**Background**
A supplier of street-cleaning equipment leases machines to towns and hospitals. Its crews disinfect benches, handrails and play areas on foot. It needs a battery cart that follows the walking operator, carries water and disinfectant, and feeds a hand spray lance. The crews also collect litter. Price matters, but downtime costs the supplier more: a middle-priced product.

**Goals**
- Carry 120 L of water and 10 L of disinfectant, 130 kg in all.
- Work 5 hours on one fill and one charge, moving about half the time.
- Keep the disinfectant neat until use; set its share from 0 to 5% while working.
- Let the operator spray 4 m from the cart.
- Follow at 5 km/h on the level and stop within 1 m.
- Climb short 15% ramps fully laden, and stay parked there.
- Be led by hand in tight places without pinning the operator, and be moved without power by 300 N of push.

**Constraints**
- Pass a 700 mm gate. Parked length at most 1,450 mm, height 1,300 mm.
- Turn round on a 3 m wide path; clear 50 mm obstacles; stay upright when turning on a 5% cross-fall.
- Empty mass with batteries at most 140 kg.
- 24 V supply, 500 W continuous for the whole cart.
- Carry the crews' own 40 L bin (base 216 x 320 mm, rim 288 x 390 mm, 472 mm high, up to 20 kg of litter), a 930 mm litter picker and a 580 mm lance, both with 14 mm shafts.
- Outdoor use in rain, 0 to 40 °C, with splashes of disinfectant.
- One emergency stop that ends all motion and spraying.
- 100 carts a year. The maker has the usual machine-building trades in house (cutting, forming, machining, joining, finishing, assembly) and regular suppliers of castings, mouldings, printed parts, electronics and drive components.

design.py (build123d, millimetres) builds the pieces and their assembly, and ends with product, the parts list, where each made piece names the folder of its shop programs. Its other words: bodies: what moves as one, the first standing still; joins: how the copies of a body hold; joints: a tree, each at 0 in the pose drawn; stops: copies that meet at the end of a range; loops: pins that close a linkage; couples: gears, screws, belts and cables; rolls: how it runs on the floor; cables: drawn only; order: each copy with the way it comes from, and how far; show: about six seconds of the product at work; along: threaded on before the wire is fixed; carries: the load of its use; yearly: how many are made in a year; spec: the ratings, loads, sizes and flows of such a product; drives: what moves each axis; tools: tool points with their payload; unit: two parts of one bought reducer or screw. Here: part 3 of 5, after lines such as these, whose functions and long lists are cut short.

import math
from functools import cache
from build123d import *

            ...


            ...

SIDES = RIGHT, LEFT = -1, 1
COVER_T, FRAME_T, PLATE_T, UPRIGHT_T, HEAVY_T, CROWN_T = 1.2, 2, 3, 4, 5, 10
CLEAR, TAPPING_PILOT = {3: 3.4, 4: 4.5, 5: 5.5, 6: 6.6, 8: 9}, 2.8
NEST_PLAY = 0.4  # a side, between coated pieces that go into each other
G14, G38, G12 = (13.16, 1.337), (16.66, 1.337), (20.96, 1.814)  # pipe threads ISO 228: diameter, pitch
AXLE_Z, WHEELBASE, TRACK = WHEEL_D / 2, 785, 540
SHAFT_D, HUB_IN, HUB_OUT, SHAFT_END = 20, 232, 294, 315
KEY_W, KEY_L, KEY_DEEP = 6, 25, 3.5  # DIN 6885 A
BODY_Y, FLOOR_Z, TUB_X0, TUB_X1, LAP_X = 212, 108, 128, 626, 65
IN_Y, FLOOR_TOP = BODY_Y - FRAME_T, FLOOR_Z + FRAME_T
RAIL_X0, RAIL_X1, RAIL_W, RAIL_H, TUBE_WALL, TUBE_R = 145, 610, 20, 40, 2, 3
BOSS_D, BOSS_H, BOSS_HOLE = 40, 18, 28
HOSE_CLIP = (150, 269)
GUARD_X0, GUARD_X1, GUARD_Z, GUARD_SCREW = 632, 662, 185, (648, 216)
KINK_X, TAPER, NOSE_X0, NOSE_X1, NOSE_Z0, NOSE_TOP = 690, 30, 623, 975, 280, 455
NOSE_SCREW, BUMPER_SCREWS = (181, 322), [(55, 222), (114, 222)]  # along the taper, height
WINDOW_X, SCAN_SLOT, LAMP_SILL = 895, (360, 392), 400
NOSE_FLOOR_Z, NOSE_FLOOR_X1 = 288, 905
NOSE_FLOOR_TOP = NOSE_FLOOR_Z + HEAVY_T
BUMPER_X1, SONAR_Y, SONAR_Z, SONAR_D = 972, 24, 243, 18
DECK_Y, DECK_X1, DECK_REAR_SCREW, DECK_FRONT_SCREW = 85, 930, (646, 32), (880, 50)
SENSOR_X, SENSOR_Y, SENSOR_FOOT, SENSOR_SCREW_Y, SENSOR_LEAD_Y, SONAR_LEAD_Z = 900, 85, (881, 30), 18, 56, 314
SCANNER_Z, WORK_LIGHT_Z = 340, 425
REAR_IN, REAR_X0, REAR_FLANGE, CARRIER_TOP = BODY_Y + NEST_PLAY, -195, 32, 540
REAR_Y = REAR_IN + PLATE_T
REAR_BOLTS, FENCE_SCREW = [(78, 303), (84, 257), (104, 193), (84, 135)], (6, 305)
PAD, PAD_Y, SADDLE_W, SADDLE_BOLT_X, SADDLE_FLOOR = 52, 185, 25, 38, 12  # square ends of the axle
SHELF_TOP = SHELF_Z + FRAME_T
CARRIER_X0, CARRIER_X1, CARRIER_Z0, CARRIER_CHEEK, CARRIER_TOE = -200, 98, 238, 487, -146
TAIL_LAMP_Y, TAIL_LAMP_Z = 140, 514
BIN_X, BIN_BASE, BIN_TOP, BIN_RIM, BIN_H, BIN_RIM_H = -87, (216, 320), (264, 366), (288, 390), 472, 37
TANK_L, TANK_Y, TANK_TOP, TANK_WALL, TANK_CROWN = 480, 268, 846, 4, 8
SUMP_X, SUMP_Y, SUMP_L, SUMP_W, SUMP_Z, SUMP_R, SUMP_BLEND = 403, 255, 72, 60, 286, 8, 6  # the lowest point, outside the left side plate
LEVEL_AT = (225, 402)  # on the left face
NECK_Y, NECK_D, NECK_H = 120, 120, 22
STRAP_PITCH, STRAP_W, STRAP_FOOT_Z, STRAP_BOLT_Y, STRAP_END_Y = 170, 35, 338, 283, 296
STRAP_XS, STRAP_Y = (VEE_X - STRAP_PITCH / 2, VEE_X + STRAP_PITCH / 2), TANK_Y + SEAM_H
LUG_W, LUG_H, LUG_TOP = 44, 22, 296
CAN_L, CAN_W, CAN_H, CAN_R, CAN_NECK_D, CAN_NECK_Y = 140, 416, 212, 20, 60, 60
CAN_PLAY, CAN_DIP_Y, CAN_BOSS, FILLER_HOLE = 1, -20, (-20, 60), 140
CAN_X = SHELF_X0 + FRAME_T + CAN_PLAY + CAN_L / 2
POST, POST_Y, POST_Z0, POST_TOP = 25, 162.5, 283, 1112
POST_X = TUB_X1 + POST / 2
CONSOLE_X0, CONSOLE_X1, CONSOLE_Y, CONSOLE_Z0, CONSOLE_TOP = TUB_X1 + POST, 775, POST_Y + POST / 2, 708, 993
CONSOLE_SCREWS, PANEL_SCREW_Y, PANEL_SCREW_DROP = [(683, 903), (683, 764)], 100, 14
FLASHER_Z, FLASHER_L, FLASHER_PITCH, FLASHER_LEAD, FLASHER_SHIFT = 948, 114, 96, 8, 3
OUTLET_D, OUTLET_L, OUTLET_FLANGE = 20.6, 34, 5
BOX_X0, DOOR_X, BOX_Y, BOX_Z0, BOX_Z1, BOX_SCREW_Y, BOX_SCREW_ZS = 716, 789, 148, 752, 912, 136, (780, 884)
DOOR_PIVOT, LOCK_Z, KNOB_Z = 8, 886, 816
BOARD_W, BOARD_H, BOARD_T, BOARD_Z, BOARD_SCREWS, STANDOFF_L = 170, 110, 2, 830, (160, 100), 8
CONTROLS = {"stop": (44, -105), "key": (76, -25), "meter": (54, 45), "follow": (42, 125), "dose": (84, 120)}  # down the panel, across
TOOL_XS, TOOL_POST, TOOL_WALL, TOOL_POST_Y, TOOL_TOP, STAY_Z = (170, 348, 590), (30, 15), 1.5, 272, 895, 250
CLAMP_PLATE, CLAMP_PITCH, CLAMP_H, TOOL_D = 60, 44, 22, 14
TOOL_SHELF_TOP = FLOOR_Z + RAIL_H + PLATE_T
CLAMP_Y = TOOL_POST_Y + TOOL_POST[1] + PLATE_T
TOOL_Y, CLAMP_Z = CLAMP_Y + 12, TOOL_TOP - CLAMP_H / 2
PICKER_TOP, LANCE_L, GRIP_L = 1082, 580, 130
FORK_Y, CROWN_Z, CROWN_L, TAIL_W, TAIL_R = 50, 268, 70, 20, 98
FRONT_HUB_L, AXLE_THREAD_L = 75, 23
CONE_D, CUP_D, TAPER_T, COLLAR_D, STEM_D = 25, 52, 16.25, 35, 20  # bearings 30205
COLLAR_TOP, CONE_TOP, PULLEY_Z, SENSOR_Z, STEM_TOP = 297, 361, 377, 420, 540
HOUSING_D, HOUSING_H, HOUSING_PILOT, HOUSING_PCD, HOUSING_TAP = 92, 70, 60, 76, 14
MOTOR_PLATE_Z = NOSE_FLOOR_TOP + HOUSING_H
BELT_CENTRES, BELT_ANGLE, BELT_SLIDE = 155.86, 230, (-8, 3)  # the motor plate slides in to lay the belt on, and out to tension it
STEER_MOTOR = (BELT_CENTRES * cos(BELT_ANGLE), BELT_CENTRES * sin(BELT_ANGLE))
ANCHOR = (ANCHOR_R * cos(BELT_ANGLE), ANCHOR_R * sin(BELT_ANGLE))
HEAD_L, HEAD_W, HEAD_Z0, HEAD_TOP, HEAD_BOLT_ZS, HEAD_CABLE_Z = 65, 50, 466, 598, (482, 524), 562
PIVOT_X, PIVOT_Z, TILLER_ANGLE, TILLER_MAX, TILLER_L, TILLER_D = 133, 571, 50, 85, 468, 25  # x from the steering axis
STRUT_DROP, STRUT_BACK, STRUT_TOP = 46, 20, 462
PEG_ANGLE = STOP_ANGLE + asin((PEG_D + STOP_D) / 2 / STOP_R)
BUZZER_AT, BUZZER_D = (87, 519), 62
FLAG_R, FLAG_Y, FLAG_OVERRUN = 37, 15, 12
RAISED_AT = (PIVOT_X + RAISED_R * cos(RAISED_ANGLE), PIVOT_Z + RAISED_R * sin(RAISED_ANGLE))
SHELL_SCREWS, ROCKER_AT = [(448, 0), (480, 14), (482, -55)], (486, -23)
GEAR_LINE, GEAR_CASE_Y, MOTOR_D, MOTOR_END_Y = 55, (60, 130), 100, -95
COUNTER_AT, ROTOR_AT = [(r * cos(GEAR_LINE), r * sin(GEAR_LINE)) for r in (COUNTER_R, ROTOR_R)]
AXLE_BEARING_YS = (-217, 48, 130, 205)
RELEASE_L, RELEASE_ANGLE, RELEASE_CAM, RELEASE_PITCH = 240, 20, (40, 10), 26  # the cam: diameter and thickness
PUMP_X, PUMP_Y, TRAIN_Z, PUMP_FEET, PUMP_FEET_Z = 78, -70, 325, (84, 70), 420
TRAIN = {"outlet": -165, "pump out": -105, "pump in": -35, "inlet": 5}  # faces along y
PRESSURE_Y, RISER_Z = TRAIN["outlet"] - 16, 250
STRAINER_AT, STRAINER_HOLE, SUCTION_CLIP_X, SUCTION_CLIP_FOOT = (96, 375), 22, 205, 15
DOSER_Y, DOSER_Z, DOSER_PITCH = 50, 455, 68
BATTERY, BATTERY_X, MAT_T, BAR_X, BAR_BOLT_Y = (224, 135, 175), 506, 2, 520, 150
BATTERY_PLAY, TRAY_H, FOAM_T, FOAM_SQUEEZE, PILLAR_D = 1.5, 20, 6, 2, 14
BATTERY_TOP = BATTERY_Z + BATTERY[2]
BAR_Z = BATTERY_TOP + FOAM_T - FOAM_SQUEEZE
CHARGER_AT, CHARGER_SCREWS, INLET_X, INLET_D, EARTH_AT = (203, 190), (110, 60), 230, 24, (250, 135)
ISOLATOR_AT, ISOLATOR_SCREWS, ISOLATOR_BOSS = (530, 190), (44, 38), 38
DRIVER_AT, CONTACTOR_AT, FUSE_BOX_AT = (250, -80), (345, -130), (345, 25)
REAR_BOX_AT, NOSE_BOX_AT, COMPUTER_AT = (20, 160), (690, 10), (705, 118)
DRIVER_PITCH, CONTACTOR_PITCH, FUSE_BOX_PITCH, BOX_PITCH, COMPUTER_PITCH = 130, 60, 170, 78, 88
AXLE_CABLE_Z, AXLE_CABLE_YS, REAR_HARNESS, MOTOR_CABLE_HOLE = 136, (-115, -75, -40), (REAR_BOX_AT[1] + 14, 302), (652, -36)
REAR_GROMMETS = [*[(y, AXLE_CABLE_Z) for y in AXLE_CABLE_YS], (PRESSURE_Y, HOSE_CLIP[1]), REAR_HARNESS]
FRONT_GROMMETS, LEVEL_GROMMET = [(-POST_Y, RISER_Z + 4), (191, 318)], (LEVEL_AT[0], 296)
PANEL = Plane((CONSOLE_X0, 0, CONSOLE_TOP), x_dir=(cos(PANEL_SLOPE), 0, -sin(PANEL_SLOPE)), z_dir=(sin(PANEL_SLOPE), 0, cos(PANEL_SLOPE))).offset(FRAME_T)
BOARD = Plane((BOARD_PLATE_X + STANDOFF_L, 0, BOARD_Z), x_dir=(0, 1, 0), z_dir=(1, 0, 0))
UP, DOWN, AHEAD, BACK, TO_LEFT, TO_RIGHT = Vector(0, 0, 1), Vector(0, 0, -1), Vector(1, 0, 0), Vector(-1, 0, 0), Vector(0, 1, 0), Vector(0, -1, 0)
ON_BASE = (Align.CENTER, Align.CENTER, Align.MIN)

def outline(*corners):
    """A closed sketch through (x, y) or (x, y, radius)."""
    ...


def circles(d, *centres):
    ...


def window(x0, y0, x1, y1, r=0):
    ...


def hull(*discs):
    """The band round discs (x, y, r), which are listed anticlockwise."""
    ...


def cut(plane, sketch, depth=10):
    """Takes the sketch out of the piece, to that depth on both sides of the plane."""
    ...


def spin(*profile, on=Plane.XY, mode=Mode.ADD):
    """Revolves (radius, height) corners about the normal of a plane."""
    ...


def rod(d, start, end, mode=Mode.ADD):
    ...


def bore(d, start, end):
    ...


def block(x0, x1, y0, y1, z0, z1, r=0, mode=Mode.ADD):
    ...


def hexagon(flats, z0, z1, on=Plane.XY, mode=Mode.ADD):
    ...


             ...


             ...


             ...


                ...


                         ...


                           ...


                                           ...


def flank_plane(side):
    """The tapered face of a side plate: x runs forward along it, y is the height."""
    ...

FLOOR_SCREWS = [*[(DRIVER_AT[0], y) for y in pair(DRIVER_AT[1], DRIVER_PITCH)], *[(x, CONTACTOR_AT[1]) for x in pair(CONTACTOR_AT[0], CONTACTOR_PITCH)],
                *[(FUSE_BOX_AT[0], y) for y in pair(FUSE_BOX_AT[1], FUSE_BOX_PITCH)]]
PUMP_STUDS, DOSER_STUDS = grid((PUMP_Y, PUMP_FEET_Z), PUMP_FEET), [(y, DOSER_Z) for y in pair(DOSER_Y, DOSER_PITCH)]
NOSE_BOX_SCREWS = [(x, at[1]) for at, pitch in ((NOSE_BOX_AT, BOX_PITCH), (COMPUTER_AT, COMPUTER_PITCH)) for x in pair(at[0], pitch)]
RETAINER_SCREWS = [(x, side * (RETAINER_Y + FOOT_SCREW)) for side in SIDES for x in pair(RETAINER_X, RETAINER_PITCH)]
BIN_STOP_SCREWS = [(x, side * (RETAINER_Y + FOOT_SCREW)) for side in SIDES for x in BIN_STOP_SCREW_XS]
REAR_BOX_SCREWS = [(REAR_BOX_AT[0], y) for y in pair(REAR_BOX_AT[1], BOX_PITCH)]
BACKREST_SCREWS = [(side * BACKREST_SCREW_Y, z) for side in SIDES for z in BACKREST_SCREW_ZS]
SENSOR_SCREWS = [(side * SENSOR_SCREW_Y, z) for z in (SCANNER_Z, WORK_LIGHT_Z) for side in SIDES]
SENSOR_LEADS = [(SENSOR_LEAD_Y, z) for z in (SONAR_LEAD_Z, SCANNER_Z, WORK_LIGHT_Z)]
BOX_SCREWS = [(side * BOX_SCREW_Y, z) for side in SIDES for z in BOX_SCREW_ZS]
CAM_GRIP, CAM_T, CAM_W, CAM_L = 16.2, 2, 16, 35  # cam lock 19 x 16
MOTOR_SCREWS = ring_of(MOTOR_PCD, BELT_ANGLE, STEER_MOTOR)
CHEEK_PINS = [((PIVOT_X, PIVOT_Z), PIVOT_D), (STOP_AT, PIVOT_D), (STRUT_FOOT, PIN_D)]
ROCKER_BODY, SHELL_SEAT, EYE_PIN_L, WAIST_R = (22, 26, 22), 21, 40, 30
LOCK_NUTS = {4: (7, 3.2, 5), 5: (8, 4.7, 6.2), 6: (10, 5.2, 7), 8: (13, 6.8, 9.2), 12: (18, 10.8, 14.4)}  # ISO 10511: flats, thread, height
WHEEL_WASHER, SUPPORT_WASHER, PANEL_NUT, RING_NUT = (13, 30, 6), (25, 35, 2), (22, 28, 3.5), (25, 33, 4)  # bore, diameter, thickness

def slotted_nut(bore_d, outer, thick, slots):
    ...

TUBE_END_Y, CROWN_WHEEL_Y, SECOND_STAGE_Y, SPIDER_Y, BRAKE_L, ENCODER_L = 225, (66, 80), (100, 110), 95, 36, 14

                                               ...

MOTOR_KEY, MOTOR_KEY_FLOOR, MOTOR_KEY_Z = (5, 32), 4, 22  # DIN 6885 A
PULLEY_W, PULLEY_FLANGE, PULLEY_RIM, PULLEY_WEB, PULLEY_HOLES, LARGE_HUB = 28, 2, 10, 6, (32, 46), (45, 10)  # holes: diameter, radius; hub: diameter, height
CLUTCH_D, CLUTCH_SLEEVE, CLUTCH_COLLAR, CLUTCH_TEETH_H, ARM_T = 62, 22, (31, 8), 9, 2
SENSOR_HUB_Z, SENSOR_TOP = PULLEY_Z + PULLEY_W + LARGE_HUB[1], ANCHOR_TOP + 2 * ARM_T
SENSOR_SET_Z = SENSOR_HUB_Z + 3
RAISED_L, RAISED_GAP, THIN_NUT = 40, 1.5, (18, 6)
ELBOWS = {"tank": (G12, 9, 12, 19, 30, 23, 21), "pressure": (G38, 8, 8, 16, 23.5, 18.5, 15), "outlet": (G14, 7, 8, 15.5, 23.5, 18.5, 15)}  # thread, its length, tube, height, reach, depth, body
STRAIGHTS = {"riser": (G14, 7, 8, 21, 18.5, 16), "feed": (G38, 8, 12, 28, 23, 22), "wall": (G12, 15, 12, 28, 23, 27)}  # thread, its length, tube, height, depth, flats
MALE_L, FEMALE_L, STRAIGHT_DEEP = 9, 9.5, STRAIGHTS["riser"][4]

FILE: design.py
TANK_BORE, TANK_FLATS, TANK_THREAD_L = 12, 27, 11  # of the G1/2 tee, valves and strainer


def make_elbow(kind):
    (thread, _), long, tube, high, reach, deep, body = ELBOWS[kind]
    with BuildPart() as elbow:
        rod(thread, (0, 0, -long), (0, 0, 0))
        hexagon(round(thread) + 3, 0, 5)
        spin((0, 5), (body / 2, 5), (body / 2, high + body / 2, 4), (0, high + body / 2))
        rod(body - 1.5, (0, 0, high), (reach, 0, high))
        bore(tube - 2, (0, 0, -long), (0, 0, high + tube / 2 - 0.5))
        bore(tube - 2.5, (0, 0, high), (reach, 0, high))
        bore(tube, (reach - deep, 0, high), (reach, 0, high))
    return elbow.part


SPRAY_COIL = (28, 14, 54)  # diameter, and how far its ends stand from the thread's axis


def make_spray_valve():
    """An angle valve behind the accumulator, drawn open as at work; its coil stands opposite the tube"""
    (d, near, far), high = SPRAY_COIL, ELBOWS["pressure"][3]
    with BuildPart() as valve:
        add(make_elbow("pressure"))
        rod(12, (-4, 0, high), (-near, 0, high))
        rod(d, (-near, 0, high), (-far, 0, high))
    return valve.part


def make_straight_fitting(kind):
    (thread, _), long, tube, high, deep, flats = STRAIGHTS[kind]
    with BuildPart() as fitting:
        rod(thread, (0, 0, -long), (0, 0, high))
        hexagon(flats, 0, 12)
        bore(tube - 2, (0, 0, -long), (0, 0, high))
        bore(tube, (0, 0, high - deep), (0, 0, high))
    return fitting.part


def inline(length):
    """A G3/8 body along z: male below z = 0, female at the top."""
    rod(G38[0], (0, 0, -MALE_L), (0, 0, 0))
    hexagon(22, 0, length)
    bore(8, (0, 0, -MALE_L), (0, 0, length))
    bore(G38[0], (0, 0, length - FEMALE_L), (0, 0, length))


TEE_L, ACCUMULATOR_L = TRAIN["inlet"] - TRAIN["pump in"], TRAIN["pump out"] - TRAIN["outlet"]
TANK_TEE_L, TANK_TEE_BRANCH, VALVE_L, STRAINER_L, BOWL_D, BOWL_SEAT, BOWL_DROP, BOWL_THREAD = 44, 19, 40, 60, 44, 20, 85, (40, 2)
TEE_BRANCH, DOSER_X, DOSER_PORT, SOCKET_DEEP = 48, 70, 32, 12


def make_mixing_tee():
    with BuildPart() as tee:
        rod(15, (0, 0, TEE_L / 2), (TEE_BRANCH, 0, TEE_L / 2))
        inline(TEE_L)
        bore(4, (0, 0, TEE_L / 2), (TEE_BRANCH, 0, TEE_L / 2))
        bore(6, (TEE_BRANCH - SOCKET_DEEP, 0, TEE_L / 2), (TEE_BRANCH, 0, TEE_L / 2))
    return tee.part


def port(mouth, way): bore(G12[0], mouth, Vector(mouth) - way * (TANK_THREAD_L + 0.5))


def make_tank_tee():
    """Male below z = 0; the branch leaves along x."""
    branch = (TANK_TEE_BRANCH, 0, TANK_TEE_L / 2)
    with BuildPart() as tee:
        rod(G12[0], (0, 0, -TANK_THREAD_L), (0, 0, 0))
        rod(TANK_FLATS, (0, 0, 0), (0, 0, TANK_TEE_L))
        extrude(at_x(0) * circles(TANK_FLATS - 1, branch[1:]), amount=TANK_TEE_BRANCH)
        bore(TANK_BORE, (0, 0, -TANK_THREAD_L), (0, 0, TANK_TEE_L))
        bore(TANK_BORE - 1, (0, *branch[1:]), branch)
        port((0, 0, TANK_TEE_L), UP)
        port(branch, AHEAD)
    return tee.part


def make_strainer():
    """The head: its outlet is at the origin, its inlet along x. The mesh is left out."""
    middle = Plane((STRAINER_L / 2, 0, 0))
    with BuildPart() as head:
        hexagon(TANK_FLATS + 1, 0, STRAINER_L, Plane.YZ)
        spin((0, -BOWL_SEAT - 10), (BOWL_D / 2 + 2, -BOWL_SEAT - 10), (BOWL_D / 2 + 2, 16, 6), (0, 16), on=middle)
        spin((0, -BOWL_SEAT - 10), (BOWL_THREAD[0] / 2, -BOWL_SEAT - 10), (BOWL_THREAD[0] / 2, -BOWL_SEAT), (15, -BOWL_SEAT), (15, 9), (0, 9), on=middle, mode=Mode.SUBTRACT)
        bore(TANK_BORE, (0, 0, 0), (STRAINER_L, 0, 0))
        port((0, 0, 0), BACK)
        port((STRAINER_L, 0, 0), AHEAD)
    return head.part


def make_strainer_bowl():
    """Unscrews by hand; its rim is z = 0."""
    r, neck, floor = BOWL_D / 2, BOWL_THREAD[0] / 2, BOWL_SEAT - BOWL_DROP
    with BuildPart() as bowl:
        spin((0, floor), (r, floor, 10), (r, -10), (neck, -10), (neck, 0), (neck - 3, 0), (neck - 3, floor + 3, 7), (0, floor + 3))
    return bowl.part


def make_accumulator():
    with BuildPart() as vessel:
        spin((0, 0), (9, 0), (9, 20), (27, 20, 14), (27, 95, 20), (0, 95), on=Plane((0, 0, ACCUMULATOR_L / 2), z_dir=AHEAD))
        inline(ACCUMULATOR_L)
        spin((0, 0), (3, 0), (3, 23), (24, 23, 11), (24, 55), (0, 55), on=Plane((0, 0, ACCUMULATOR_L / 2), z_dir=AHEAD), mode=Mode.SUBTRACT)
    return vessel.part


def make_valve_body():
    """Its ball is at the origin, and its male end toward -x."""
    with BuildPart() as body:
        hexagon(TANK_FLATS, -VALVE_L / 2, VALVE_L / 2, Plane.YZ)
        rod(G12[0], (-VALVE_L / 2 - TANK_THREAD_L, 0, 0), (0, 0, 0))
        bore(TANK_BORE, (-VALVE_L, 0, 0), (VALVE_L, 0, 0))
        bore(G12[0], (VALVE_L / 2 - FEMALE_L, 0, 0), (VALVE_L / 2, 0, 0))
        bore(18.04, (0, 0, -9), (0, 0, 9))
        bore(7.04, (0, 0, 0), (0, 0, TANK_FLATS))
    return body.part


def make_valve_handle():
    with BuildPart() as handle:
        rod(18, (0, 0, -8.98), (0, 0, 8.98))
        rod(7, (0, 0, 0), (0, 0, 24))
        block(-18, 18, -4, 4, 18, 34, 3)
        bore(TANK_BORE, (-10, 0, 0), (10, 0, 0))
    return handle.part


PUMP_TOP, PUMP_MOTOR_R, TAB_T = 135, 24, 3


def make_pump():
    half, wall, middle = (TRAIN["pump in"] - TRAIN["pump out"]) / 2, TUB_X0 - PUMP_X, PUMP_FEET_Z - TRAIN_Z
    with BuildPart() as pump:
        block(-32, 32, -half, half, -26, 30, 14)
        spin((0, -36), (16, -36, 3), (16, 0), (PUMP_MOTOR_R, 0), (PUMP_MOTOR_R, PUMP_TOP, 6), (0, PUMP_TOP))
        block(0, wall - TAB_T, -20, 20, middle - 30, middle + 30)
        extrude(at_x(wall - TAB_T) * window(-PUMP_FEET[0] / 2 - 8, middle - PUMP_FEET[1] / 2 - 8, PUMP_FEET[0] / 2 + 8, middle + PUMP_FEET[1] / 2 + 8, 8), amount=TAB_T)
        cut(at_x(wall), circles(CLEAR[5], *grid((0, middle), PUMP_FEET)), TAB_T)
        along_y(8, (0, 0), -half, half, Mode.SUBTRACT)
        for side in SIDES:
            along_y(G38[0], (0, 0), side * half, side * (half - FEMALE_L), Mode.SUBTRACT)
    return pump.part


def make_dosing_pump():
    """Its origin is the middle of its head; the tube runs through it from the top down."""
    wall = TUB_X0 - DOSER_X
    with BuildPart() as pump:
        spin((0, -14), (24, -14, 4), (24, 14), (17, 14), (17, wall), (0, wall), on=Plane.YZ)
        extrude(at_x(wall - TAB_T) * hull(*[(y, 0, 9) for y in pair(0, DOSER_PITCH)]), amount=TAB_T)
        rod(12, (0, 0, -DOSER_PORT), (0, 0, DOSER_PORT))
        bore(4, (0, 0, -DOSER_PORT), (0, 0, DOSER_PORT))
        for way in SIDES:
            bore(6, (0, 0, way * DOSER_PORT), (0, 0, way * (DOSER_PORT - SOCKET_DEEP)))
        cut(at_x(wall), circles(CLEAR[5], *[(y, 0) for y in pair(0, DOSER_PITCH)]), TAB_T)
    return pump.part


LEVEL_SENSOR_H = 26


def make_level_sensor():
    with BuildPart() as sensor:
        spin((0, -30), (5, -25), (5, -12), (G12[0] / 2, -12), (G12[0] / 2, 0), (9, 0), (9, LEVEL_SENSOR_H, 2), (0, LEVEL_SENSOR_H))
        hexagon(27, 0, 8)
    return sensor.part


def make_cap(d):
    """Screws on a neck whose top is z = 0."""
    r = d / 2
    with BuildPart() as cap:
        spin((0, 0), (r, 0), (r, 4 - NECK_H), (r + 4, 4 - NECK_H), (r + 4, 4, 2), (r - 8, 4), (r - 10, 7), (8, 7), (8, 10, 2), (0, 10))
        with Locations((0, 0, 4 - NECK_H)), PolarLocations(r + 4, 12):
            Cylinder(2, NECK_H - 4, align=ON_BASE)
        bore(1.5, (0, 0, 0), (0, 0, 10))  # breather
    return cap.part


CLIP_REACH = IN_Y + PRESSURE_Y


def make_hose_clip():
    with BuildPart() as clip:
        block(-6, 6, -7, 7, 0, CLIP_REACH + 3, 2)
        bore(8, (-6, 0, CLIP_REACH), (6, 0, CLIP_REACH))
        bore(6, (0, 0, 0), (0, 0, 14))
    return clip.part


def make_suction_clip():
    """Stands on z = 0, with its foot toward y."""
    high = SUCTION_Z - TOOL_SHELF_TOP
    with BuildPart() as clip:
        block(-6, 6, -9, 9, 0, high + 4, 2)
        block(-6, 6, 0, SUCTION_CLIP_FOOT + 6, 0, TAB_T, 2)
        bore(12, (-6, 0, high), (6, 0, high))
        cut(at_z(0), circles(CLEAR[4], (0, SUCTION_CLIP_FOOT)))
    return clip.part


def hose(d, bend, *corners):
    with BuildPart() as tube:
        with BuildLine() as path:
            FilletPolyline(*corners, radius=bend)
        with BuildSketch(Plane(corners[0], z_dir=Vector(corners[1]) - Vector(corners[0]))):
            Circle(d / 2)
            Circle(d / 2 - 1, mode=Mode.SUBTRACT)
        sweep(path=path.wire())
    return tube.part


def tube_end(kind): return ELBOWS[kind][4] - ELBOWS[kind][5]
def tube_seat(kind): return STRAIGHTS[kind][3] - STRAIGHTS[kind][4]


SUCTION_Z, OUTLET_Z = SUMP_Z - BOSS_H - TANK_TEE_L - VALVE_L - ELBOWS["tank"][3], POST_TOP + OUTLET_FLANGE + ELBOWS["outlet"][3]
RISER_X, DOSE_TEE_Y = POST_X + 5, TRAIN["pump in"] + TEE_L / 2


def make_suction_hose():
    """From the tank's valve to the strainer, all outside the frame."""
    (x, z), y = STRAINER_AT, REAR_Y + STRAINER_L + ELBOWS["tank"][3]
    return hose(12, 50, (SUMP_X - tube_end("tank"), SUMP_Y, SUCTION_Z), (160, SUMP_Y, SUCTION_Z), (x, y, 262), (x, y, z - tube_end("tank")))


def make_feed_hose():
    x, z = STRAINER_AT
    return hose(12, 50, (x, IN_Y - tube_seat("wall"), z), (x, 155, z), (PUMP_X, 60, TRAIN_Z), (PUMP_X, TRAIN["inlet"] + tube_seat("feed"), TRAIN_Z))


def make_pressure_hose():
    low, z = 215, FRONT_GROMMETS[0][1]
    return hose(8, 25, (PUMP_X, PRESSURE_Y, TRAIN_Z - tube_end("pressure")), (PUMP_X, PRESSURE_Y, HOSE_CLIP[1]), (190, PRESSURE_Y, HOSE_CLIP[1]), (290, PRESSURE_Y, low), (540, PRESSURE_Y, low), (595, -POST_Y, z),
                (RISER_X, -POST_Y, z), (RISER_X, -POST_Y, 400), (POST_X, -POST_Y, 500), (POST_X, -POST_Y, POST_TOP - OUTLET_L - tube_seat("riser")))


def make_dip_hose():
    top = CARRIER_TOP - 20
    return hose(6, 18, (CAN_X, CAN_DIP_Y, SHELF_TOP + TANK_WALL + 4), (CAN_X, CAN_DIP_Y, top), (DOSER_X, DOSER_Y, top), (DOSER_X, DOSER_Y, DOSER_Z + DOSER_PORT - SOCKET_DEEP))


def make_dosing_hose():
    z = (DOSER_Z - DOSER_PORT + TRAIN_Z + TEE_BRANCH) / 2
    return hose(6, 18, (DOSER_X, DOSER_Y, DOSER_Z - DOSER_PORT + SOCKET_DEEP), (DOSER_X, DOSER_Y, z), (PUMP_X, DOSE_TEE_Y, z), (PUMP_X, DOSE_TEE_Y, TRAIN_Z + TEE_BRANCH - SOCKET_DEEP))


COIL_R, COIL_TURNS, COIL_REACH, COIL_SAG, COIL_X = 20, 40, 170, 80, 690
LANCE_AT = (TOOL_XS[2], TOOL_Y, TOOL_TOP)


def make_coiled_hose():
    """The hose at rest: it swings out ahead of the column and back to the lance in its clamp"""
    y0, y1, steps = -POST_Y, TOOL_Y - 2 * COIL_R, 4 * COIL_TURNS
    corners = []
    for k in range(steps + 1):
        turn, twist = 180 * k / steps, 90 * k + 45
        middle = Vector(COIL_X + COIL_REACH * sin(turn), (y0 + y1) / 2 + (y0 - y1) / 2 * cos(turn) + COIL_R, OUTLET_Z - COIL_R - COIL_SAG * sin(turn) ** 2)
        out = Vector((y1 - y0) / 2 * sin(turn), -COIL_REACH * cos(turn), 0).normalized()
        corners.append(middle + (UP * cos(twist) + out * sin(twist)) * (COIL_R / cos(45)))
    return hose(8, COIL_R - 2, (POST_X + tube_end("outlet"), y0, OUTLET_Z), *corners, (*LANCE_AT[:2], OUTLET_Z), Vector(LANCE_AT) + UP * (GRIP_L - STRAIGHT_DEEP))


TRIGGER_AT, NOZZLE_BEND = (-18, 12), 40


def make_lance():
    """Its grip stands on z = 0, and its nozzle points down."""
    knee, way = Vector(0, 0, GRIP_L + 35 - LANCE_L), Vector(-sin(NOZZLE_BEND), 0, -cos(NOZZLE_BEND))
    with BuildPart() as lance:
        add(hose(TOOL_D, 30, (0, 0, 0), knee, knee + way * 45))
        rod(TOOL_D + 4, knee + way * 30, knee + way * 50)
        bore(2, knee + way * 30, knee + way * 50)
        spin((0, 0), (13, 0, 3), (13, 30), (11, 40), (12.5, GRIP_L - 25), (8, GRIP_L - 15), (8, GRIP_L), (0, GRIP_L))
        extrude(at_y(0) * hull((*TRIGGER_AT, 5), (0, TRIGGER_AT[1], 8)), amount=7, both=True)
        block(TRIGGER_AT[0] - 6, -13, -4.2, 4.2, 0, 30, mode=Mode.SUBTRACT)
        along_y(3.1, TRIGGER_AT, -7, 7, Mode.SUBTRACT)
        bore(6, (0, 0, 0), (0, 0, GRIP_L))
        bore(8, (0, 0, GRIP_L - STRAIGHT_DEEP), (0, 0, GRIP_L))
    return lance.part


def make_trigger():
    with BuildPart() as trigger:
        extrude(at_y(0) * hull((*TRIGGER_AT, 4.5), (TRIGGER_AT[0] - 16, TRIGGER_AT[1] + 88, 2.5)), amount=4, both=True)
        along_y(3, TRIGGER_AT, -7, 7)
    return trigger.part


# ---------------------------------------------------------------- bin and tools

def bin_section(size, z, inset=0): return at_z(z) * window(inset - size[0] / 2, inset - size[1] / 2, size[0] / 2 - inset, size[1] / 2 - inset, 32 - inset)


BIN_WALL, BIN_NECK, BAIL_D, BAIL_L, BAIL_R, BAIL_ANGLE = 2.5, BIN_H - BIN_RIM_H, 10, 275, 80, 49
BAIL_Z = BIN_NECK + 12


def make_bin():
    with BuildPart() as tub:
        loft([bin_section(BIN_BASE, 0), bin_section(BIN_TOP, BIN_NECK)])
        extrude(bin_section(BIN_RIM, BIN_NECK, 4), amount=BIN_RIM_H - 4)
        loft([bin_section(BIN_BASE, BIN_WALL, BIN_WALL), bin_section(BIN_TOP, BIN_H - 4, BIN_WALL + 1)], mode=Mode.SUBTRACT)
        for way in SIDES:
            bore(BAIL_D, (way * (BIN_TOP[0] / 2 + 1), 0, BAIL_Z), (way * BIN_RIM[0], 0, BAIL_Z))
    return tub.part


def make_bin_lid():
    with BuildPart() as lid:
        extrude(bin_section(BIN_RIM, BIN_H - 16), amount=16)
        fillet(lid.edges().group_by(Axis.Z)[-1], 5)
        extrude(bin_section(BIN_RIM, BIN_H - 16, 4), amount=12, mode=Mode.SUBTRACT)
        extrude(bin_section(BIN_RIM, BIN_H - 1.5, 24), amount=2, mode=Mode.SUBTRACT)
    return lid.part


def make_bin_bail():
    x, tip = BIN_RIM[0] / 2 + BAIL_D + 4, (BAIL_L * cos(BAIL_ANGLE), BAIL_Z - BAIL_L * sin(BAIL_ANGLE))
    half = [(BIN_TOP[0] / 2 + 1, 0, BAIL_Z), (x, 0, BAIL_Z), (x, *tip)]
    with BuildPart() as bail:
        with BuildLine() as path:
            FilletPolyline(*half, *[(-x, y, z) for x, y, z in half[::-1]], radius=[12, BAIL_R, BAIL_R, 12])
        with BuildSketch(Plane(half[0], z_dir=AHEAD)):
            Circle(BAIL_D / 2)
        sweep(path=path.wire())
    return bail.part


def make_tool_clamp():
    """Its back lies on z = 0, and the tool runs along y."""
    out = TOOL_Y - CLAMP_Y
    with BuildPart() as clamp:
        block(-CLAMP_PLATE / 2, CLAMP_PLATE / 2, -CLAMP_H / 2, CLAMP_H / 2, 0, TAB_T, 3)
        extrude(at_y(0) * outline((-15, 0), (15, 0), (15, out + 10, 5), (7, out + 10), (4.5, out + 5), (-4.5, out + 5), (-7, out + 10), (-15, out + 10, 5)), amount=CLAMP_H / 2, both=True)
        along_y(TOOL_D, (0, out), -CLAMP_H, CLAMP_H, Mode.SUBTRACT)
        cut(at_z(0), circles(CLEAR[4], *[(x, 0) for x in pair(0, CLAMP_PITCH)]))
    return clamp.part


PICKER_L, HANDLE_L = PICKER_TOP - TOOL_SHELF_TOP, 160

def make_picker_shaft():
    with BuildPart() as shaft:
        rod(TOOL_D, (0, 0, 100), (0, 0, PICKER_L - HANDLE_L))
        extrude(at_y(0) * outline((9, 110), (-9, 110), (-36, 55, 30), (-22, 0), (-16, 0), (-28, 55, 25), (0, 90), (28, 55, 25), (16, 0), (22, 0), (36, 55, 30)), amount=8, both=True)  # jaws
    return shaft.part


def make_picker_handle():
    """Its top is z = 0."""
    with BuildPart() as handle:
        extrude(at_y(0) * outline((-8, -HANDLE_L), (8, -HANDLE_L), (13, -70, 40), (10, 0, 5), (-5, 0, 5), (-10, -42, 6), (-84, -4, 14), (-104, -22, 10), (-94, -38, 8), (-14, -92, 10)), amount=10, both=True)
        fillet([edge for face in handle.faces().filter_by(Axis.Y) for edge in face.edges()], 3)
        cut(at_y(0), hull((-24, -68, 3), (-76, -36, 2)), 12)  # between grip and trigger
    return handle.part


# ---------------------------------------------------------------- electrics

SOCKET_D, SOCKET_H = 12, 8
BOXES = {  # middle of the foot, size, screws, and the sockets: on the top at (x, y), or on a side at (x, y, z, way)
    "driver": ((*DRIVER_AT, FLOOR_TOP), (100, 116, 45), both(0, DRIVER_PITCH / 2),
               {"plus": (25, -44), "minus": (25, -10), "bus": (25, 44), **{name: (-50, y - DRIVER_AT[1], AXLE_CABLE_Z - FLOOR_TOP, BACK) for name, y in zip(("brake", "encoder", "motor"), AXLE_CABLE_YS)}}),
    "contactor": ((*CONTACTOR_AT, FLOOR_TOP), (46, 40, 55), [(x, 0) for x in pair(0, CONTACTOR_PITCH)], {"in": (12, -9), "out": (-12, -9), "coil": (-4, 11)}),
    "fuses": ((*FUSE_BOX_AT, FLOOR_TOP), (64, 154, 45), both(0, FUSE_BOX_PITCH / 2),
              {"contactor": (18, -62), "minus": (18, -37), "supply": (18, 13), "main": (18, 38), "battery": (18, 63),
               "coil": (-18, -62), "driver": (-18, -37), "bus": (-18, -12), "charger": (-18, 13), "rear": (-18, 38), "level": (-18, 63)}),
    "rear": ((*REAR_BOX_AT, SHELF_TOP), (50, 64, 40), both(0, BOX_PITCH / 2),
             {"pump": (10, -20), "doser": (-10, -20), "level": (-10, 0), "left lamp": (-10, 20), "right lamp": (10, 20), "harness": (25, REAR_HARNESS[0] - REAR_BOX_AT[1], REAR_HARNESS[1] - SHELF_TOP, AHEAD)}),
    "nose": ((*NOSE_BOX_AT, NOSE_FLOOR_TOP), (64, 50, 32), [(x, 0) for x in pair(0, BOX_PITCH)], {"harness": (-20, 14), "motor": (-20, -14), "clutch": (0, -14), "angle": (0, 14), "computer": (20, 14)}),
    "computer": ((*COMPUTER_AT, NOSE_FLOOR_TOP), (74, 60, 32), [(x, 0) for x in pair(0, COMPUTER_PITCH)],
                 {"bus": (-15, -14), "scanner": (20, -14), "light": (20, 14), "right sonar": (37, -16, 17, AHEAD), "left sonar": (37, 16, 17, AHEAD)})}


def socket_foot(box, name):
    spot = BOXES[box][3][name]
    return (Vector(*spot, BOXES[box][1][2]), UP) if len(spot) == 2 else (Vector(spot[:3]), spot[3])


def socket(box, name, lead=0):
    """The mouth of a socket in the cart, or a point that far before it."""
    foot, way = socket_foot(box, name)
    return Vector(BOXES[box][0]) + foot + way * (SOCKET_H + lead)


def make_box(name):
    _, (x, y, high), screws, sockets = BOXES[name]
    with BuildPart() as box:
        block(-x / 2, x / 2, -y / 2, y / 2, 0, high, 5)
        fillet(box.edges().group_by(Axis.Z)[-1], 2)
        extrude(hull(*[(*spot, 7) for spot in screws]), amount=TAB_T)
        cut(at_z(0), circles(CLEAR[5], *screws), TAB_T)
        for foot, way in [socket_foot(name, each) for each in sockets]:
            rod(SOCKET_D, foot, foot + way * SOCKET_H)
    return box.part


POLE_X, POLE_Y, POLE_H = 89, 40, 12


def make_battery():
    long, wide, high = BATTERY
    with BuildPart() as battery:
        block(-long / 2, long / 2, -wide / 2, wide / 2, 0, high, 6)
        fillet(battery.edges().group_by(Axis.Z)[-1], 2)
        for x, y in both(POLE_X, POLE_Y):
            rod(16, (x, y, high), (x, y, high + POLE_H))
            bore(6, (x, y, high), (x, y, high + POLE_H))
    return battery.part


def make_battery_pad():
    with BuildPart() as pad:
        Box(25, 2 * BATTERY[1] - 10, FOAM_T, align=ON_BASE)
    return pad.part


LUG_T, LUGS = 2, {6: (24, 9), 5: (20, 5)}  # by their screw: reach, barrel
FUSE_REACH, FUSE_H = 44, 24


def make_lug(screw):
    """Lies on z = 0, and its cable leaves along x."""
    reach, barrel = LUGS[screw]
    with BuildPart() as lug:
        extrude(hull((0, 0, screw + 1), (reach - 10, 0, barrel / 2 - 0.5)), amount=LUG_T)
        rod(barrel, (reach - 13, 0, barrel / 2), (reach, 0, barrel / 2))
        cut(at_z(0), circles(screw + 0.4, (0, 0)))
    return lug.part


def make_terminal_fuse():
    """Lies on z = 0 with its tab, and its cable leaves along x."""
    with BuildPart() as fuse:
        extrude(hull((0, 0, 9), (20, 0, 9)), amount=LUG_T)
        block(14, FUSE_REACH, -11, 11, -6, FUSE_H, 4)
        cut(at_z(0), circles(6.4, (0, 0)))
    return fuse.part


CHARGER, INLET_NOSE, ISOLATOR, ISOLATOR_LEAD = (130, 80, 50), 14, (56, 50, 44), 30


def make_charger():
    """Its back lies on z = 0, where its inlet looks through the side plate."""
    (long, wide, deep), x = CHARGER, INLET_X - CHARGER_AT[0]
    with BuildPart() as charger:
        block(-long / 2, long / 2, -wide / 2, wide / 2, 0, deep, 5)
        for k in range(-4, 3):  # cooling ribs
            block(12 * k - 3, 12 * k + 3, -wide, wide, deep - 6, deep, mode=Mode.SUBTRACT)
        rod(INLET_D, (x, 0, -INLET_NOSE), (x, 0, 0))  # locking inlet for a 24 hole, IP65 when mated or capped
        bore(INLET_D - 4, (x, 0, -INLET_NOSE), (x, 0, 4))
        rod(12, (x, 0, 3 - INLET_NOSE), (x, 0, 4))
        cut(at_z(0), circles(5, *grid((0, 0), CHARGER_SCREWS)), 10)
    return charger.part


def make_inlet_cap():
    """Stretched over the inlet, whose face is z = 0; a loop ties it to a ring that stays on."""
    r, plate = INLET_D / 2, FRAME_T - INLET_NOSE
    with BuildPart() as cap:
        spin((0, plate), (r + 3, plate), (r + 3, plate + 2), (0, plate + 2))
        spin((0, -7), (r + 2, -7), (r + 2, 2, 1), (0, 2))
        extrude(at_y(0) * outline((0, plate), (r + 16, plate, 6), (r + 16, 2, 6), (0, 2), (0, 0), (r + 14, 0, 4), (r + 14, plate + 2, 4), (0, plate + 2)), amount=3, both=True)
        bore(INLET_D - 0.6, (0, 0, plate), (0, 0, 0))
    return cap.part


def make_isolator():
    """Its face lies on z = 0, inside the left side plate; a gland at each end."""
    long, wide, deep = ISOLATOR
    with BuildPart() as case:
        block(-long / 2, long / 2, -wide / 2, wide / 2, -deep, 0, 5)
        rod(SOCKET_D, (-long / 2 - SOCKET_H, 0, -ISOLATOR_LEAD), (long / 2 + SOCKET_H, 0, -ISOLATOR_LEAD))
        rod(ISOLATOR_BOSS, (0, 0, 0), (0, 0, 4))
        bore(12.1, (0, 0, -10), (0, 0, 4))
        bore(20.2, (0, 0, -10), (0, 0, -6.8))
        cut(at_z(0), circles(5, *grid((0, 0), ISOLATOR_SCREWS)), 10)
    return case.part


def make_isolator_knob():
    with BuildPart() as knob:
        spin((0, -9.9), (10, -9.9), (10, -6.9), (6, -6.9), (6, 4.1), (17, 4.1), (17, 9, 2), (0, 9))
        block(-17, 17, -4, 4, 5, 22, 3)
    return knob.part


SCANNER_W, LIGHT_W = 50, 72


def make_scanner():
    with BuildPart() as scanner:
        block(0, SCANNER_W, -SCANNER_W / 2, SCANNER_W / 2, -18, SCAN_SLOT[0] - SCANNER_Z, 3)
        spin((0, 0), (22, 0), (22, SCAN_SLOT[0] - SCANNER_Z), (19, SCAN_SLOT[1] - SCANNER_Z, 4), (0, SCAN_SLOT[1] - SCANNER_Z), on=Plane((SCANNER_W / 2, 0, 0)))
        cut(at_x(0), circles(4, *[(side * SENSOR_SCREW_Y, 0) for side in SIDES]), 8)
    return scanner.part


def make_work_light():
    with BuildPart() as light:
        extrude(at_x(0) * window(-LIGHT_W / 2, -20, LIGHT_W / 2, 20, 6), amount=48)
        cut(at_x(48), window(5 - LIGHT_W / 2, -15, LIGHT_W / 2 - 5, 15, 2), 12)
        add(make_work_light_lens(), mode=Mode.SUBTRACT)
        cut(at_x(0), circles(4, *[(side * SENSOR_SCREW_Y, 0) for side in SIDES]), 8)
    return light.part


def make_work_light_lens():
    with BuildPart() as lens:
        extrude(at_x(43) * window(3 - LIGHT_W / 2, -17, LIGHT_W / 2 - 3, 17, 4), amount=3)
    return lens.part


SONAR_L, LAMP_DEEP = 42, 42


def make_sonar():
    with BuildPart() as sonar:
        spin((0, -SONAR_L), (SONAR_D / 2, -SONAR_L), (SONAR_D / 2, 0), (11.5, 0), (11.5, 3, 1), (0, 3))
    return sonar.part


def make_sonar_nut():
    with BuildPart() as nut:
        hexagon(22, 0, 4)
        bore(SONAR_D, (0, 0, 0), (0, 0, 4))
    return nut.part


def make_tail_lamp():
    with BuildPart() as lamp:
        spin((0, -LAMP_DEEP), (11, -LAMP_DEEP), (11, 0), (14.5, 0), (14.5, 12, 5), (0, 12))
    return lamp.part


FLASHER_SEAT = 4


def make_flasher():
    """Its back lies on z = 0, and its length along y."""
    with BuildPart() as lamp:
        block(-POST / 2, POST / 2, -FLASHER_L / 2, FLASHER_L / 2, 0, 22, 6)
        fillet(lamp.edges().group_by(Axis.Z)[-1], 5)
        screws = both(0, FLASHER_PITCH / 2)
        cut(at_z(0), circles(CLEAR[4], *screws))
        extrude(at_z(FLASHER_SEAT) * circles(8.5, *screws), amount=20, mode=Mode.SUBTRACT)
    return lamp.part


BARREL_L, CONTACTS_DEEP, METER_D, METER_DEEP = 16, 46, 52, 34


def make_barrel(bezel, high):
    """The fixed part of a control for a 22 hole."""
    with BuildPart() as barrel:
        spin((0, -BARREL_L), (11, -BARREL_L), (11, 0), (bezel / 2, 0), (bezel / 2, high, 1.5), (6.05, high), (6.05, -10), (0, -10))
    return barrel.part


def make_contacts():
    with BuildPart() as contacts:
        block(-12, 12, -19, 19, -CONTACTS_DEEP, -BARREL_L, 2)
    return contacts.part


def make_stop_head():
    with BuildPart() as head:
        spin((0, -5), (6, -5), (6, 20), (14, 20), (20, 27), (20, 39, 8), (0, 39))
    return head.part


def make_switch_key():
    with BuildPart() as key:
        spin((0, -9.9), (6, -9.9), (6, 9.1), (9.5, 9.1), (9.5, 13), (0, 13))
        extrude(at_y(0) * hull((0, 16, 4), (0, 31, 11)), amount=1.2, both=True)
    return key.part


def make_follow_button():
    with BuildPart() as button:
        spin((0, -6), (6, -6), (6, 15), (11, 15), (11, 19, 2), (0, 19))
    return button.part


def make_dose_knob():
    with BuildPart() as knob:
        spin((0, -9.9), (6, -9.9), (6, 4.1), (14, 4.1), (12, 20, 2), (0, 20))
        block(-16, 0, -1.5, 1.5, 4.1, 21)
    return knob.part


def make_hour_meter():
    with BuildPart() as meter:
        spin((0, -METER_DEEP), (METER_D / 2, -METER_DEEP), (METER_D / 2, 0), (29, 0), (29, 5, 2), (24, 5), (24, 3), (0, 3))
        block(-5, 5, -17, 17, 2, 3, mode=Mode.SUBTRACT)
    return meter.part


def make_meter_nut(): return slotted_nut(METER_D, 60, 6, 6)


def make_lock_barrel():
    with BuildPart() as barrel:
        rod(19, (0, 0, -16), (0, 0, 0))
        for side in SIDES:
            block(-10, 10, side * 8, side * 10, -16, 0, mode=Mode.SUBTRACT)
        spin((0, 0), (11.5, 0), (11.5, 2.5, 1.5), (0, 2.5))
        bore(13.1, (0, 0, -16), (0, 0, 2.5))
    return barrel.part


def make_lock_plug():
    with BuildPart() as plug:
        rod(13, (0, 0, -CAM_GRIP), (0, 0, 2.5))
        block(-3.8, 3.8, -1, 1, -10, 2.5, mode=Mode.SUBTRACT)
    return plug.part


def make_lock_cam():
    with BuildPart() as cam:
        block(-CAM_W / 2, CAM_L, -CAM_W / 2, CAM_W / 2, -CAM_GRIP - CAM_T, -CAM_GRIP, 4)
        hexagon(8, -CAM_GRIP - CAM_T - 3, -CAM_GRIP - CAM_T)
    return cam.part


def make_door_knob():
    with BuildPart() as knob:
        spin((2, 0), (4.5, 0), (4.5, 6), (8, 8), (8, 13, 2.5), (0, 13), (0, 9), (2, 9))
    return knob.part


def make_lock_nut_ring():
    with BuildPart() as nut:
        hexagon(22, 0, 3)
        bore(19, (0, 0, 0), (0, 0, 3))
    return nut.part


# ---------------------------------------------------------------- places

def on(point, way, x=None):
    """The place whose z axis points that way."""
    return Plane(point, x_dir=x, z_dir=way).location


def out(side): return Vector(0, side, 0)
def turned(side): return Rot(0, 0, 0 if side == RIGHT else 180)
def level(z, spots): return [(x, y, z) for x, y in spots]
def across(x, spots): return [(x, y, z) for y, z in spots]
def beside(y, spots): return [(x, y, z) for x, z in spots]
def steered(spots): return [(WHEELBASE + x, y) for x, y in spots]
def point(place, x=0, y=0, z=0): return (place * Pos(x, y, z)).position


CART, AXLE, STEERING = Location(), Pos(0, 0, AXLE_Z), Pos(WHEELBASE, 0, 0)
TILLER = Pos(WHEELBASE + PIVOT_X, 0, PIVOT_Z) * Rot(0, -TILLER_ANGLE, 0)
HUB, STRUT, ROCKER = TILLER * on((0, 0, 0), TO_RIGHT, AHEAD), TILLER * Pos(-STRUT_BACK, 0, -STRUT_DROP), TILLER * Pos(ROCKER_AT[0], 0, ROCKER_AT[1])
PEG_WAY, BELT_WAY = Vector(cos(PEG_ANGLE), sin(PEG_ANGLE), 0), Vector(cos(BELT_ANGLE), sin(BELT_ANGLE), 0)
TILLER_WAY, KEY_WAY = Vector(cos(TILLER_ANGLE), 0, sin(TILLER_ANGLE)), BELT_WAY.rotate(Axis.Z, 45)
STEER_DRIVE = on((WHEELBASE + STEER_MOTOR[0], STEER_MOTOR[1], MOTOR_PLATE_Z), UP, KEY_WAY)
CLUTCH = STEER_DRIVE * Pos(0, 0, PULLEY_Z - MOTOR_PLATE_Z)
ANCHOR_AT = Vector(WHEELBASE + ANCHOR[0], ANCHOR[1], 0)
RELEASE = on((ROTOR_AT[0], MOTOR_END_Y - BRAKE_L - RELEASE_CAM[1], AXLE_Z + ROTOR_AT[1]), TO_RIGHT, AHEAD)
RAISED = on((WHEELBASE + RAISED_AT[0], FLAG_Y + RAISED_GAP, RAISED_AT[1]), TO_LEFT, AHEAD)
PIVOT_AT, STOP_PIN_AT, FOOT_PIN_AT = [Vector(WHEELBASE + x, 0, z) for (x, z), _ in CHEEK_PINS]
FRONT_HUB = Vector(WHEELBASE, 0, AXLE_Z)
CHEEK_Y, LEG_Y = HEAD_W / 2 + HEAVY_T, FORK_Y + HEAVY_T
BEARINGS = [on((WHEELBASE, 0, COLLAR_TOP + TAPER_T), DOWN), Pos(WHEELBASE, 0, CONE_TOP - TAPER_T)]
FRONT_BEARINGS = [on(FRONT_HUB + out(side) * FRONT_HUB_L / 2, -out(side)) for side in SIDES]
AXLE_BEARINGS = [on((0, y, AXLE_Z), TO_LEFT) for y in AXLE_BEARING_YS]
REAR_WHEELS = [on((0, side * TRACK / 2, AXLE_Z), out(side), UP) for side in SIDES]
WASHER_SEATS = [*[(Vector(0, side * HUB_OUT, AXLE_Z), out(side)) for side in SIDES], *[(FRONT_HUB + out(side) * LEG_Y, out(side)) for side in SIDES]]
BOSSES = [on((LEVEL_AT[0], TANK_Y, LEVEL_AT[1]), TO_LEFT, DOWN), on((SUMP_X, SUMP_Y, SUMP_Z), DOWN, TO_LEFT), on((CAN_X + CAN_L / 2, CAN_BOSS[0], SHELF_TOP + CAN_BOSS[1]), AHEAD)]
BOSS_MOUTHS = [boss * Pos(0, 0, BOSS_H) for boss in BOSSES]
TANK_TEE = BOSS_MOUTHS[1]
VALVE, DRAIN = on(point(TANK_TEE, z=TANK_TEE_L + VALVE_L / 2), AHEAD, DOWN), on(point(TANK_TEE, TANK_TEE_BRANCH + VALVE_L / 2, 0, TANK_TEE_L / 2), AHEAD, TO_LEFT)
STRAINER = on((STRAINER_AT[0], REAR_Y, STRAINER_AT[1]), UP, TO_LEFT)
TANK_ELBOWS = [on(point(VALVE, VALVE_L / 2), DOWN, BACK), on(point(STRAINER, STRAINER_L), TO_LEFT, DOWN)]
ISOLATOR_FACE = on((ISOLATOR_AT[0], IN_Y, ISOLATOR_AT[1]), TO_LEFT, AHEAD)
OUTLET = Pos(POST_X, -POST_Y, POST_TOP)
LOCK = on((DOOR_X, 0, LOCK_Z), AHEAD, UP)
CONTROL = {name: PANEL.location * Pos(*spot) for name, spot in CONTROLS.items()}
TAIL_LAMPS = [on((CARRIER_X0, side * TAIL_LAMP_Y, TAIL_LAMP_Z), BACK) for side in SIDES]
SONARS = [on((BUMPER_X1, side * SONAR_Y, SONAR_Z), AHEAD) for side in SIDES]
BATTERY_YS = pair(0, BATTERY[1] + BATTERY_PLAY)
PANEL_NUTS = [*[CONTROL[name] * Pos(0, 0, -FRAME_T - PANEL_NUT[2]) for name in ("stop", "key", "follow", "dose")], *[lamp * Pos(0, 0, -COVER_T - PANEL_NUT[2]) for lamp in TAIL_LAMPS]]
GROMMETS = [*[on(spot, AHEAD) for spot in across(TUB_X0 + FRAME_T, REAR_GROMMETS)], *[on(spot, AHEAD) for spot in across(TUB_X1, FRONT_GROMMETS)], on(*beside(BODY_Y, [LEVEL_GROMMET]), TO_LEFT)]
CABLE_BUSHES = [*[on(spot, AHEAD) for spot in across(SENSOR_X + FRAME_T, SENSOR_LEADS)], on((WHEELBASE - HEAD_L / 2, 0, HEAD_CABLE_Z), BACK)]
RAILS = [on((RAIL_X0, side * (BODY_Y + RAIL_W / 2), z), AHEAD, TO_LEFT) for side, z in ((RIGHT, FLOOR_Z + RAIL_H / 2), (LEFT, FLOOR_Z + RAIL_H / 2), (LEFT, STAY_Z))]
MINUS, *LINK, PLUS = POLES = [on((BATTERY_X + POLE_X, y, BATTERY_TOP + POLE_H), UP, way)
                              for y, way in zip([y for middle in BATTERY_YS for y in pair(middle, 2 * POLE_Y)], (TO_RIGHT, BACK, BACK, TO_LEFT))]
EARTH_LUG = on((*EARTH_AT, FLOOR_TOP), UP, BACK)
STRAP_BOLTS = [both(x, STRAP_BOLT_Y) for x in STRAP_XS]


# ---------------------------------------------------------------- fixings

FITTED, NUTS_IN, PRESSED = {}, {}, []  # every fastener's places; the steps that give a piece its clinch nuts; their joins


def put(copies, way=UP, travel=60, **more):
    names = [name if name[-1].isdigit() and "-" in name or name[0] == "@" else name + "-1" for name in ([copies] if isinstance(copies, str) else copies)]
    return {"put": names, "from": list(way), "travel": travel, **more}


def brought(names, *moves): return {"put": put(names)["put"], "path": [list(move) for move in moves]}
def copies(name, *numbers): return [f"{name}-{k}" for k in numbers]


def fit(name, spots, way, travel=20, via=(), flat=None):
    """Notes more copies of a fastener, and gives the step that puts them in; via: the further moves of their way out."""
    places = FITTED.setdefault(name, [])
    places += [on(spot, way, flat) for spot in spots]
    return brought(copies(name, *range(len(places) - len(spots) + 1, len(places) + 1)), way * travel, *via)


def fasten(screw, spots, way, grip=0, nut=False, host=None, via=(), flat=None):
    """Screws whose heads bear at the spots; after the grip comes a lock nut, or a clinch nut in the host."""
    size, length = screw.split()[-1].split("x")
    steps, behind = [fit(screw, spots, way, float(length) + 2, () if nut else via)], [Vector(spot) - way * grip for spot in spots]
    if host:
        NUTS_IN.setdefault(host, []).append(step := fit(f"Clinch nut {size}", behind, -way, 5))
        PRESSED.extend([name, host + "-1", "press"] for name in step["put"])
    return steps + ([fit(f"Lock nut {size}", behind, -way, int(length) - grip + 2, via, flat)] if nut else [])


def each_side(fixing): return [step for side in SIDES for step in fixing(side)]
def on_flank(side, spots, proud=0): return [flank_plane(side).from_local_coords(spot) + flank_way(side) * proud for spot in spots]
def flank_way(side): return Vector(sin(TAPER), side * cos(TAPER), 0)


# Screws that have no lock nut are set with threadlocker, and pipe threads with sealant.
FIX = {
    "rear module": each_side(lambda s: [step for spots, way in ((REAR_BOLTS[:1], UP), (REAR_BOLTS[1:], DOWN)) for step in
                                        fasten("Button screw M8x16", beside(s * REAR_Y, spots), out(s), PLATE_T + NEST_PLAY + FRAME_T, nut=True, via=[out(-s) * 25, way * 280])]),
    "saddles": fasten("Bolt M8x80", level(AXLE_Z - PAD / 2 - SADDLE_FLOOR, grid((0, 0), (2 * SADDLE_BOLT_X, 2 * PAD_Y))), DOWN, SADDLE_FLOOR + PAD + HEAVY_T, nut=True),
    "guard": each_side(lambda s: fasten("Button screw M8x16", beside(s * BODY_Y, [GUARD_SCREW]), out(s), 2 * FRAME_T + NEST_PLAY, nut=True, via=[AHEAD * 24, DOWN * 250])),
    "floor": fasten("Button screw M5x10", level(FLOOR_TOP + TAB_T, FLOOR_SCREWS), UP, TAB_T + FRAME_T, host="Floor pan", via=[UP * 450]),
    "charger": fasten("Button screw M5x10", beside(BODY_Y, grid(CHARGER_AT, CHARGER_SCREWS)), TO_LEFT),
    "isolator": fasten("Button screw M5x10", beside(BODY_Y, grid(ISOLATOR_AT, ISOLATOR_SCREWS)), TO_LEFT),
    "release": fasten("Button screw M6x12", [point(RELEASE, x, 0, HEAVY_T) for x in pair(0, RELEASE_PITCH)], TO_RIGHT),
    "battery bar": fasten("Bolt M8x200", level(FLOOR_Z, both(BAR_X, BAR_BOLT_Y)), DOWN, BAR_Z + FRAME_T - FLOOR_Z, nut=True),
    "poles": fasten("Button screw M6x12", [point(pole, z=LUG_T) for pole in POLES], UP),
    "earth": [fit("Lock nut M5", [point(EARTH_LUG, z=LUG_T)], UP, 450)],
    "pumps": [fit("Lock nut M5", across(TUB_X0 - TAB_T, PUMP_STUDS + DOSER_STUDS), BACK, 340)],
    "hose clip": fasten("Button screw M6x12", beside(-BODY_Y, [HOSE_CLIP]), TO_RIGHT),
    "suction clip": fasten("Button screw M4x12", [(SUCTION_CLIP_X, SUMP_Y + SUCTION_CLIP_FOOT, TOOL_SHELF_TOP + TAB_T)], UP, TAB_T + PLATE_T, nut=True),
    "strap bolts": [[*fasten("Bolt M8x65", level(STRAP_FOOT_Z + FRAME_T + HEAVY_T, spots), UP), fit("Nut M8", level(STRAP_FOOT_Z, spots), DOWN, 65), fit("Nut M8", level(LUG_TOP + LOCK_NUTS[8][1], spots), DOWN, 30)] for spots in STRAP_BOLTS],
    "straps": [fit("Lock nut M8", [(x, side * STRAP_BOLT_Y, LUG_TOP - PLATE_T) for x in STRAP_XS], DOWN, 22, [out(side) * 60]) for side in SIDES],
    "rear box": fasten("Button screw M5x10", level(SHELF_TOP + TAB_T, REAR_BOX_SCREWS), UP, TAB_T + FRAME_T, host="Pump shelf", via=[UP * 50, BACK * 250]),
    "fence": each_side(lambda s: fasten("Button screw M6x12", beside(s * REAR_Y, [FENCE_SCREW]), out(s), PLATE_T + NEST_PLAY + FRAME_T, host="Can fence")),
    "uprights": each_side(lambda s: fasten("Button screw M6x16", level(CARRIER_TOP + UPRIGHT_T, [spot for spot in RETAINER_SCREWS + BIN_STOP_SCREWS if spot[1] * s > 0]), UP, UPRIGHT_T + COVER_T + PLATE_T,
                                           host="Right rear plate" if s == RIGHT else "Left rear plate")),
    "backrest": fasten("Button screw M6x12", across(CARRIER_X0 - UPRIGHT_T, BACKREST_SCREWS), BACK, UPRIGHT_T + COVER_T, host="Carrier back"),
    "nose boxes": fasten("Button screw M5x10", level(NOSE_FLOOR_TOP + TAB_T, NOSE_BOX_SCREWS), UP, via=[UP * 60, AHEAD * 350]),
    "housing": fasten("Cap screw M8x20", level(NOSE_FLOOR_Z, ring_of(HOUSING_PCD, middle=(WHEELBASE, 0))), DOWN),
    "motor plate": fasten("Cap screw M6x16", level(MOTOR_PLATE_Z + HEAVY_T, ring_of(HOUSING_PCD, middle=(WHEELBASE, 0))), UP),
    "steering motor": fasten("Bolt M5x12", level(MOTOR_PLATE_Z + HEAVY_T, steered(MOTOR_SCREWS)), UP),
    "sensor post": fasten("Cap screw M6x16", [ANCHOR_AT + UP * MOTOR_PLATE_Z], DOWN),
    "angle sensor": fasten("Button screw M6x16", [ANCHOR_AT + UP * SENSOR_TOP], UP),
    "large pulley": fasten("Set screw M6x10", [(WHEELBASE + STEM_D / 2 + KEY_W - KEY_DEEP + 10, 0, SENSOR_HUB_Z - LARGE_HUB[1] / 2)], AHEAD),
    "clutch": fasten("Set screw M5x6", [point(CLUTCH, MOTOR_KEY_FLOOR + MOTOR_KEY[0] + 6, 0, -CLUTCH_COLLAR[1] / 2)], KEY_WAY),
    "sensor hub": fasten("Set screw M4x8", [(WHEELBASE + STEM_D / 2 + 8, 0, SENSOR_SET_Z)], AHEAD),
    "sensors": fasten("Button screw M4x8", across(SENSOR_X, SENSOR_SCREWS), BACK),
    "sensor bracket": fasten("Button screw M5x10", level(NOSE_FLOOR_TOP + FRAME_T, both(*SENSOR_FOOT)), UP),
    "bumper": each_side(lambda s: fasten("Button screw M6x12", on_flank(s, BUMPER_SCREWS), flank_way(s), 2 * FRAME_T, host="Bumper")),
    "nose": each_side(lambda s: fasten("Button screw M5x10", on_flank(s, [NOSE_SCREW], COVER_T), flank_way(s), FRAME_T + COVER_T, host="Right side plate" if s == RIGHT else "Left side plate")),
    "deck": [*fasten("Button screw M6x12", level(NOSE_TOP + PLATE_T, both(*DECK_REAR_SCREW)), UP, PLATE_T + COVER_T + FRAME_T, host="Floor pan"),
             *fasten("Button screw M6x12", level(NOSE_TOP + PLATE_T, both(*DECK_FRONT_SCREW)), UP, PLATE_T + COVER_T, host="Nose top")],
    "cheeks": fasten("Bolt M8x75", [(WHEELBASE, -CHEEK_Y, z) for z in HEAD_BOLT_ZS], TO_RIGHT, 2 * CHEEK_Y, nut=True),
    "buzzer": [fit("Lock nut M6", beside(-HEAD_W / 2, steered([BUZZER_AT])), TO_LEFT, 12)],
    "shells": fasten("Cap screw M5x50", [point(TILLER, x, -SHELL_SEAT, z) for x, z in SHELL_SCREWS], TO_RIGHT, 2 * SHELL_SEAT, nut=True, flat=TILLER_WAY),
    "wheels": [fit("Lock nut M12", [seat + way * WHEEL_WASHER[2]], way) for seat, way in WASHER_SEATS],
    "board": fasten("Pan screw M3x6", [BOARD.from_local_coords((*spot, BOARD_T)) for spot in grid((0, 0), BOARD_SCREWS)], AHEAD),
    "board plate": each_side(lambda s: fasten("Button screw M5x10", beside(s * CONSOLE_Y, CONSOLE_SCREWS), out(s), 2 * COVER_T + NEST_PLAY, host="Board plate")),
    "glove box": fasten("Button screw M4x8", across(BOX_X0 + COVER_T, BOX_SCREWS), AHEAD, 2 * COVER_T, host="Board plate"),
    "door knob": fasten("Button screw M4x8", [(DOOR_X - COVER_T, 0, KNOB_Z)], BACK),
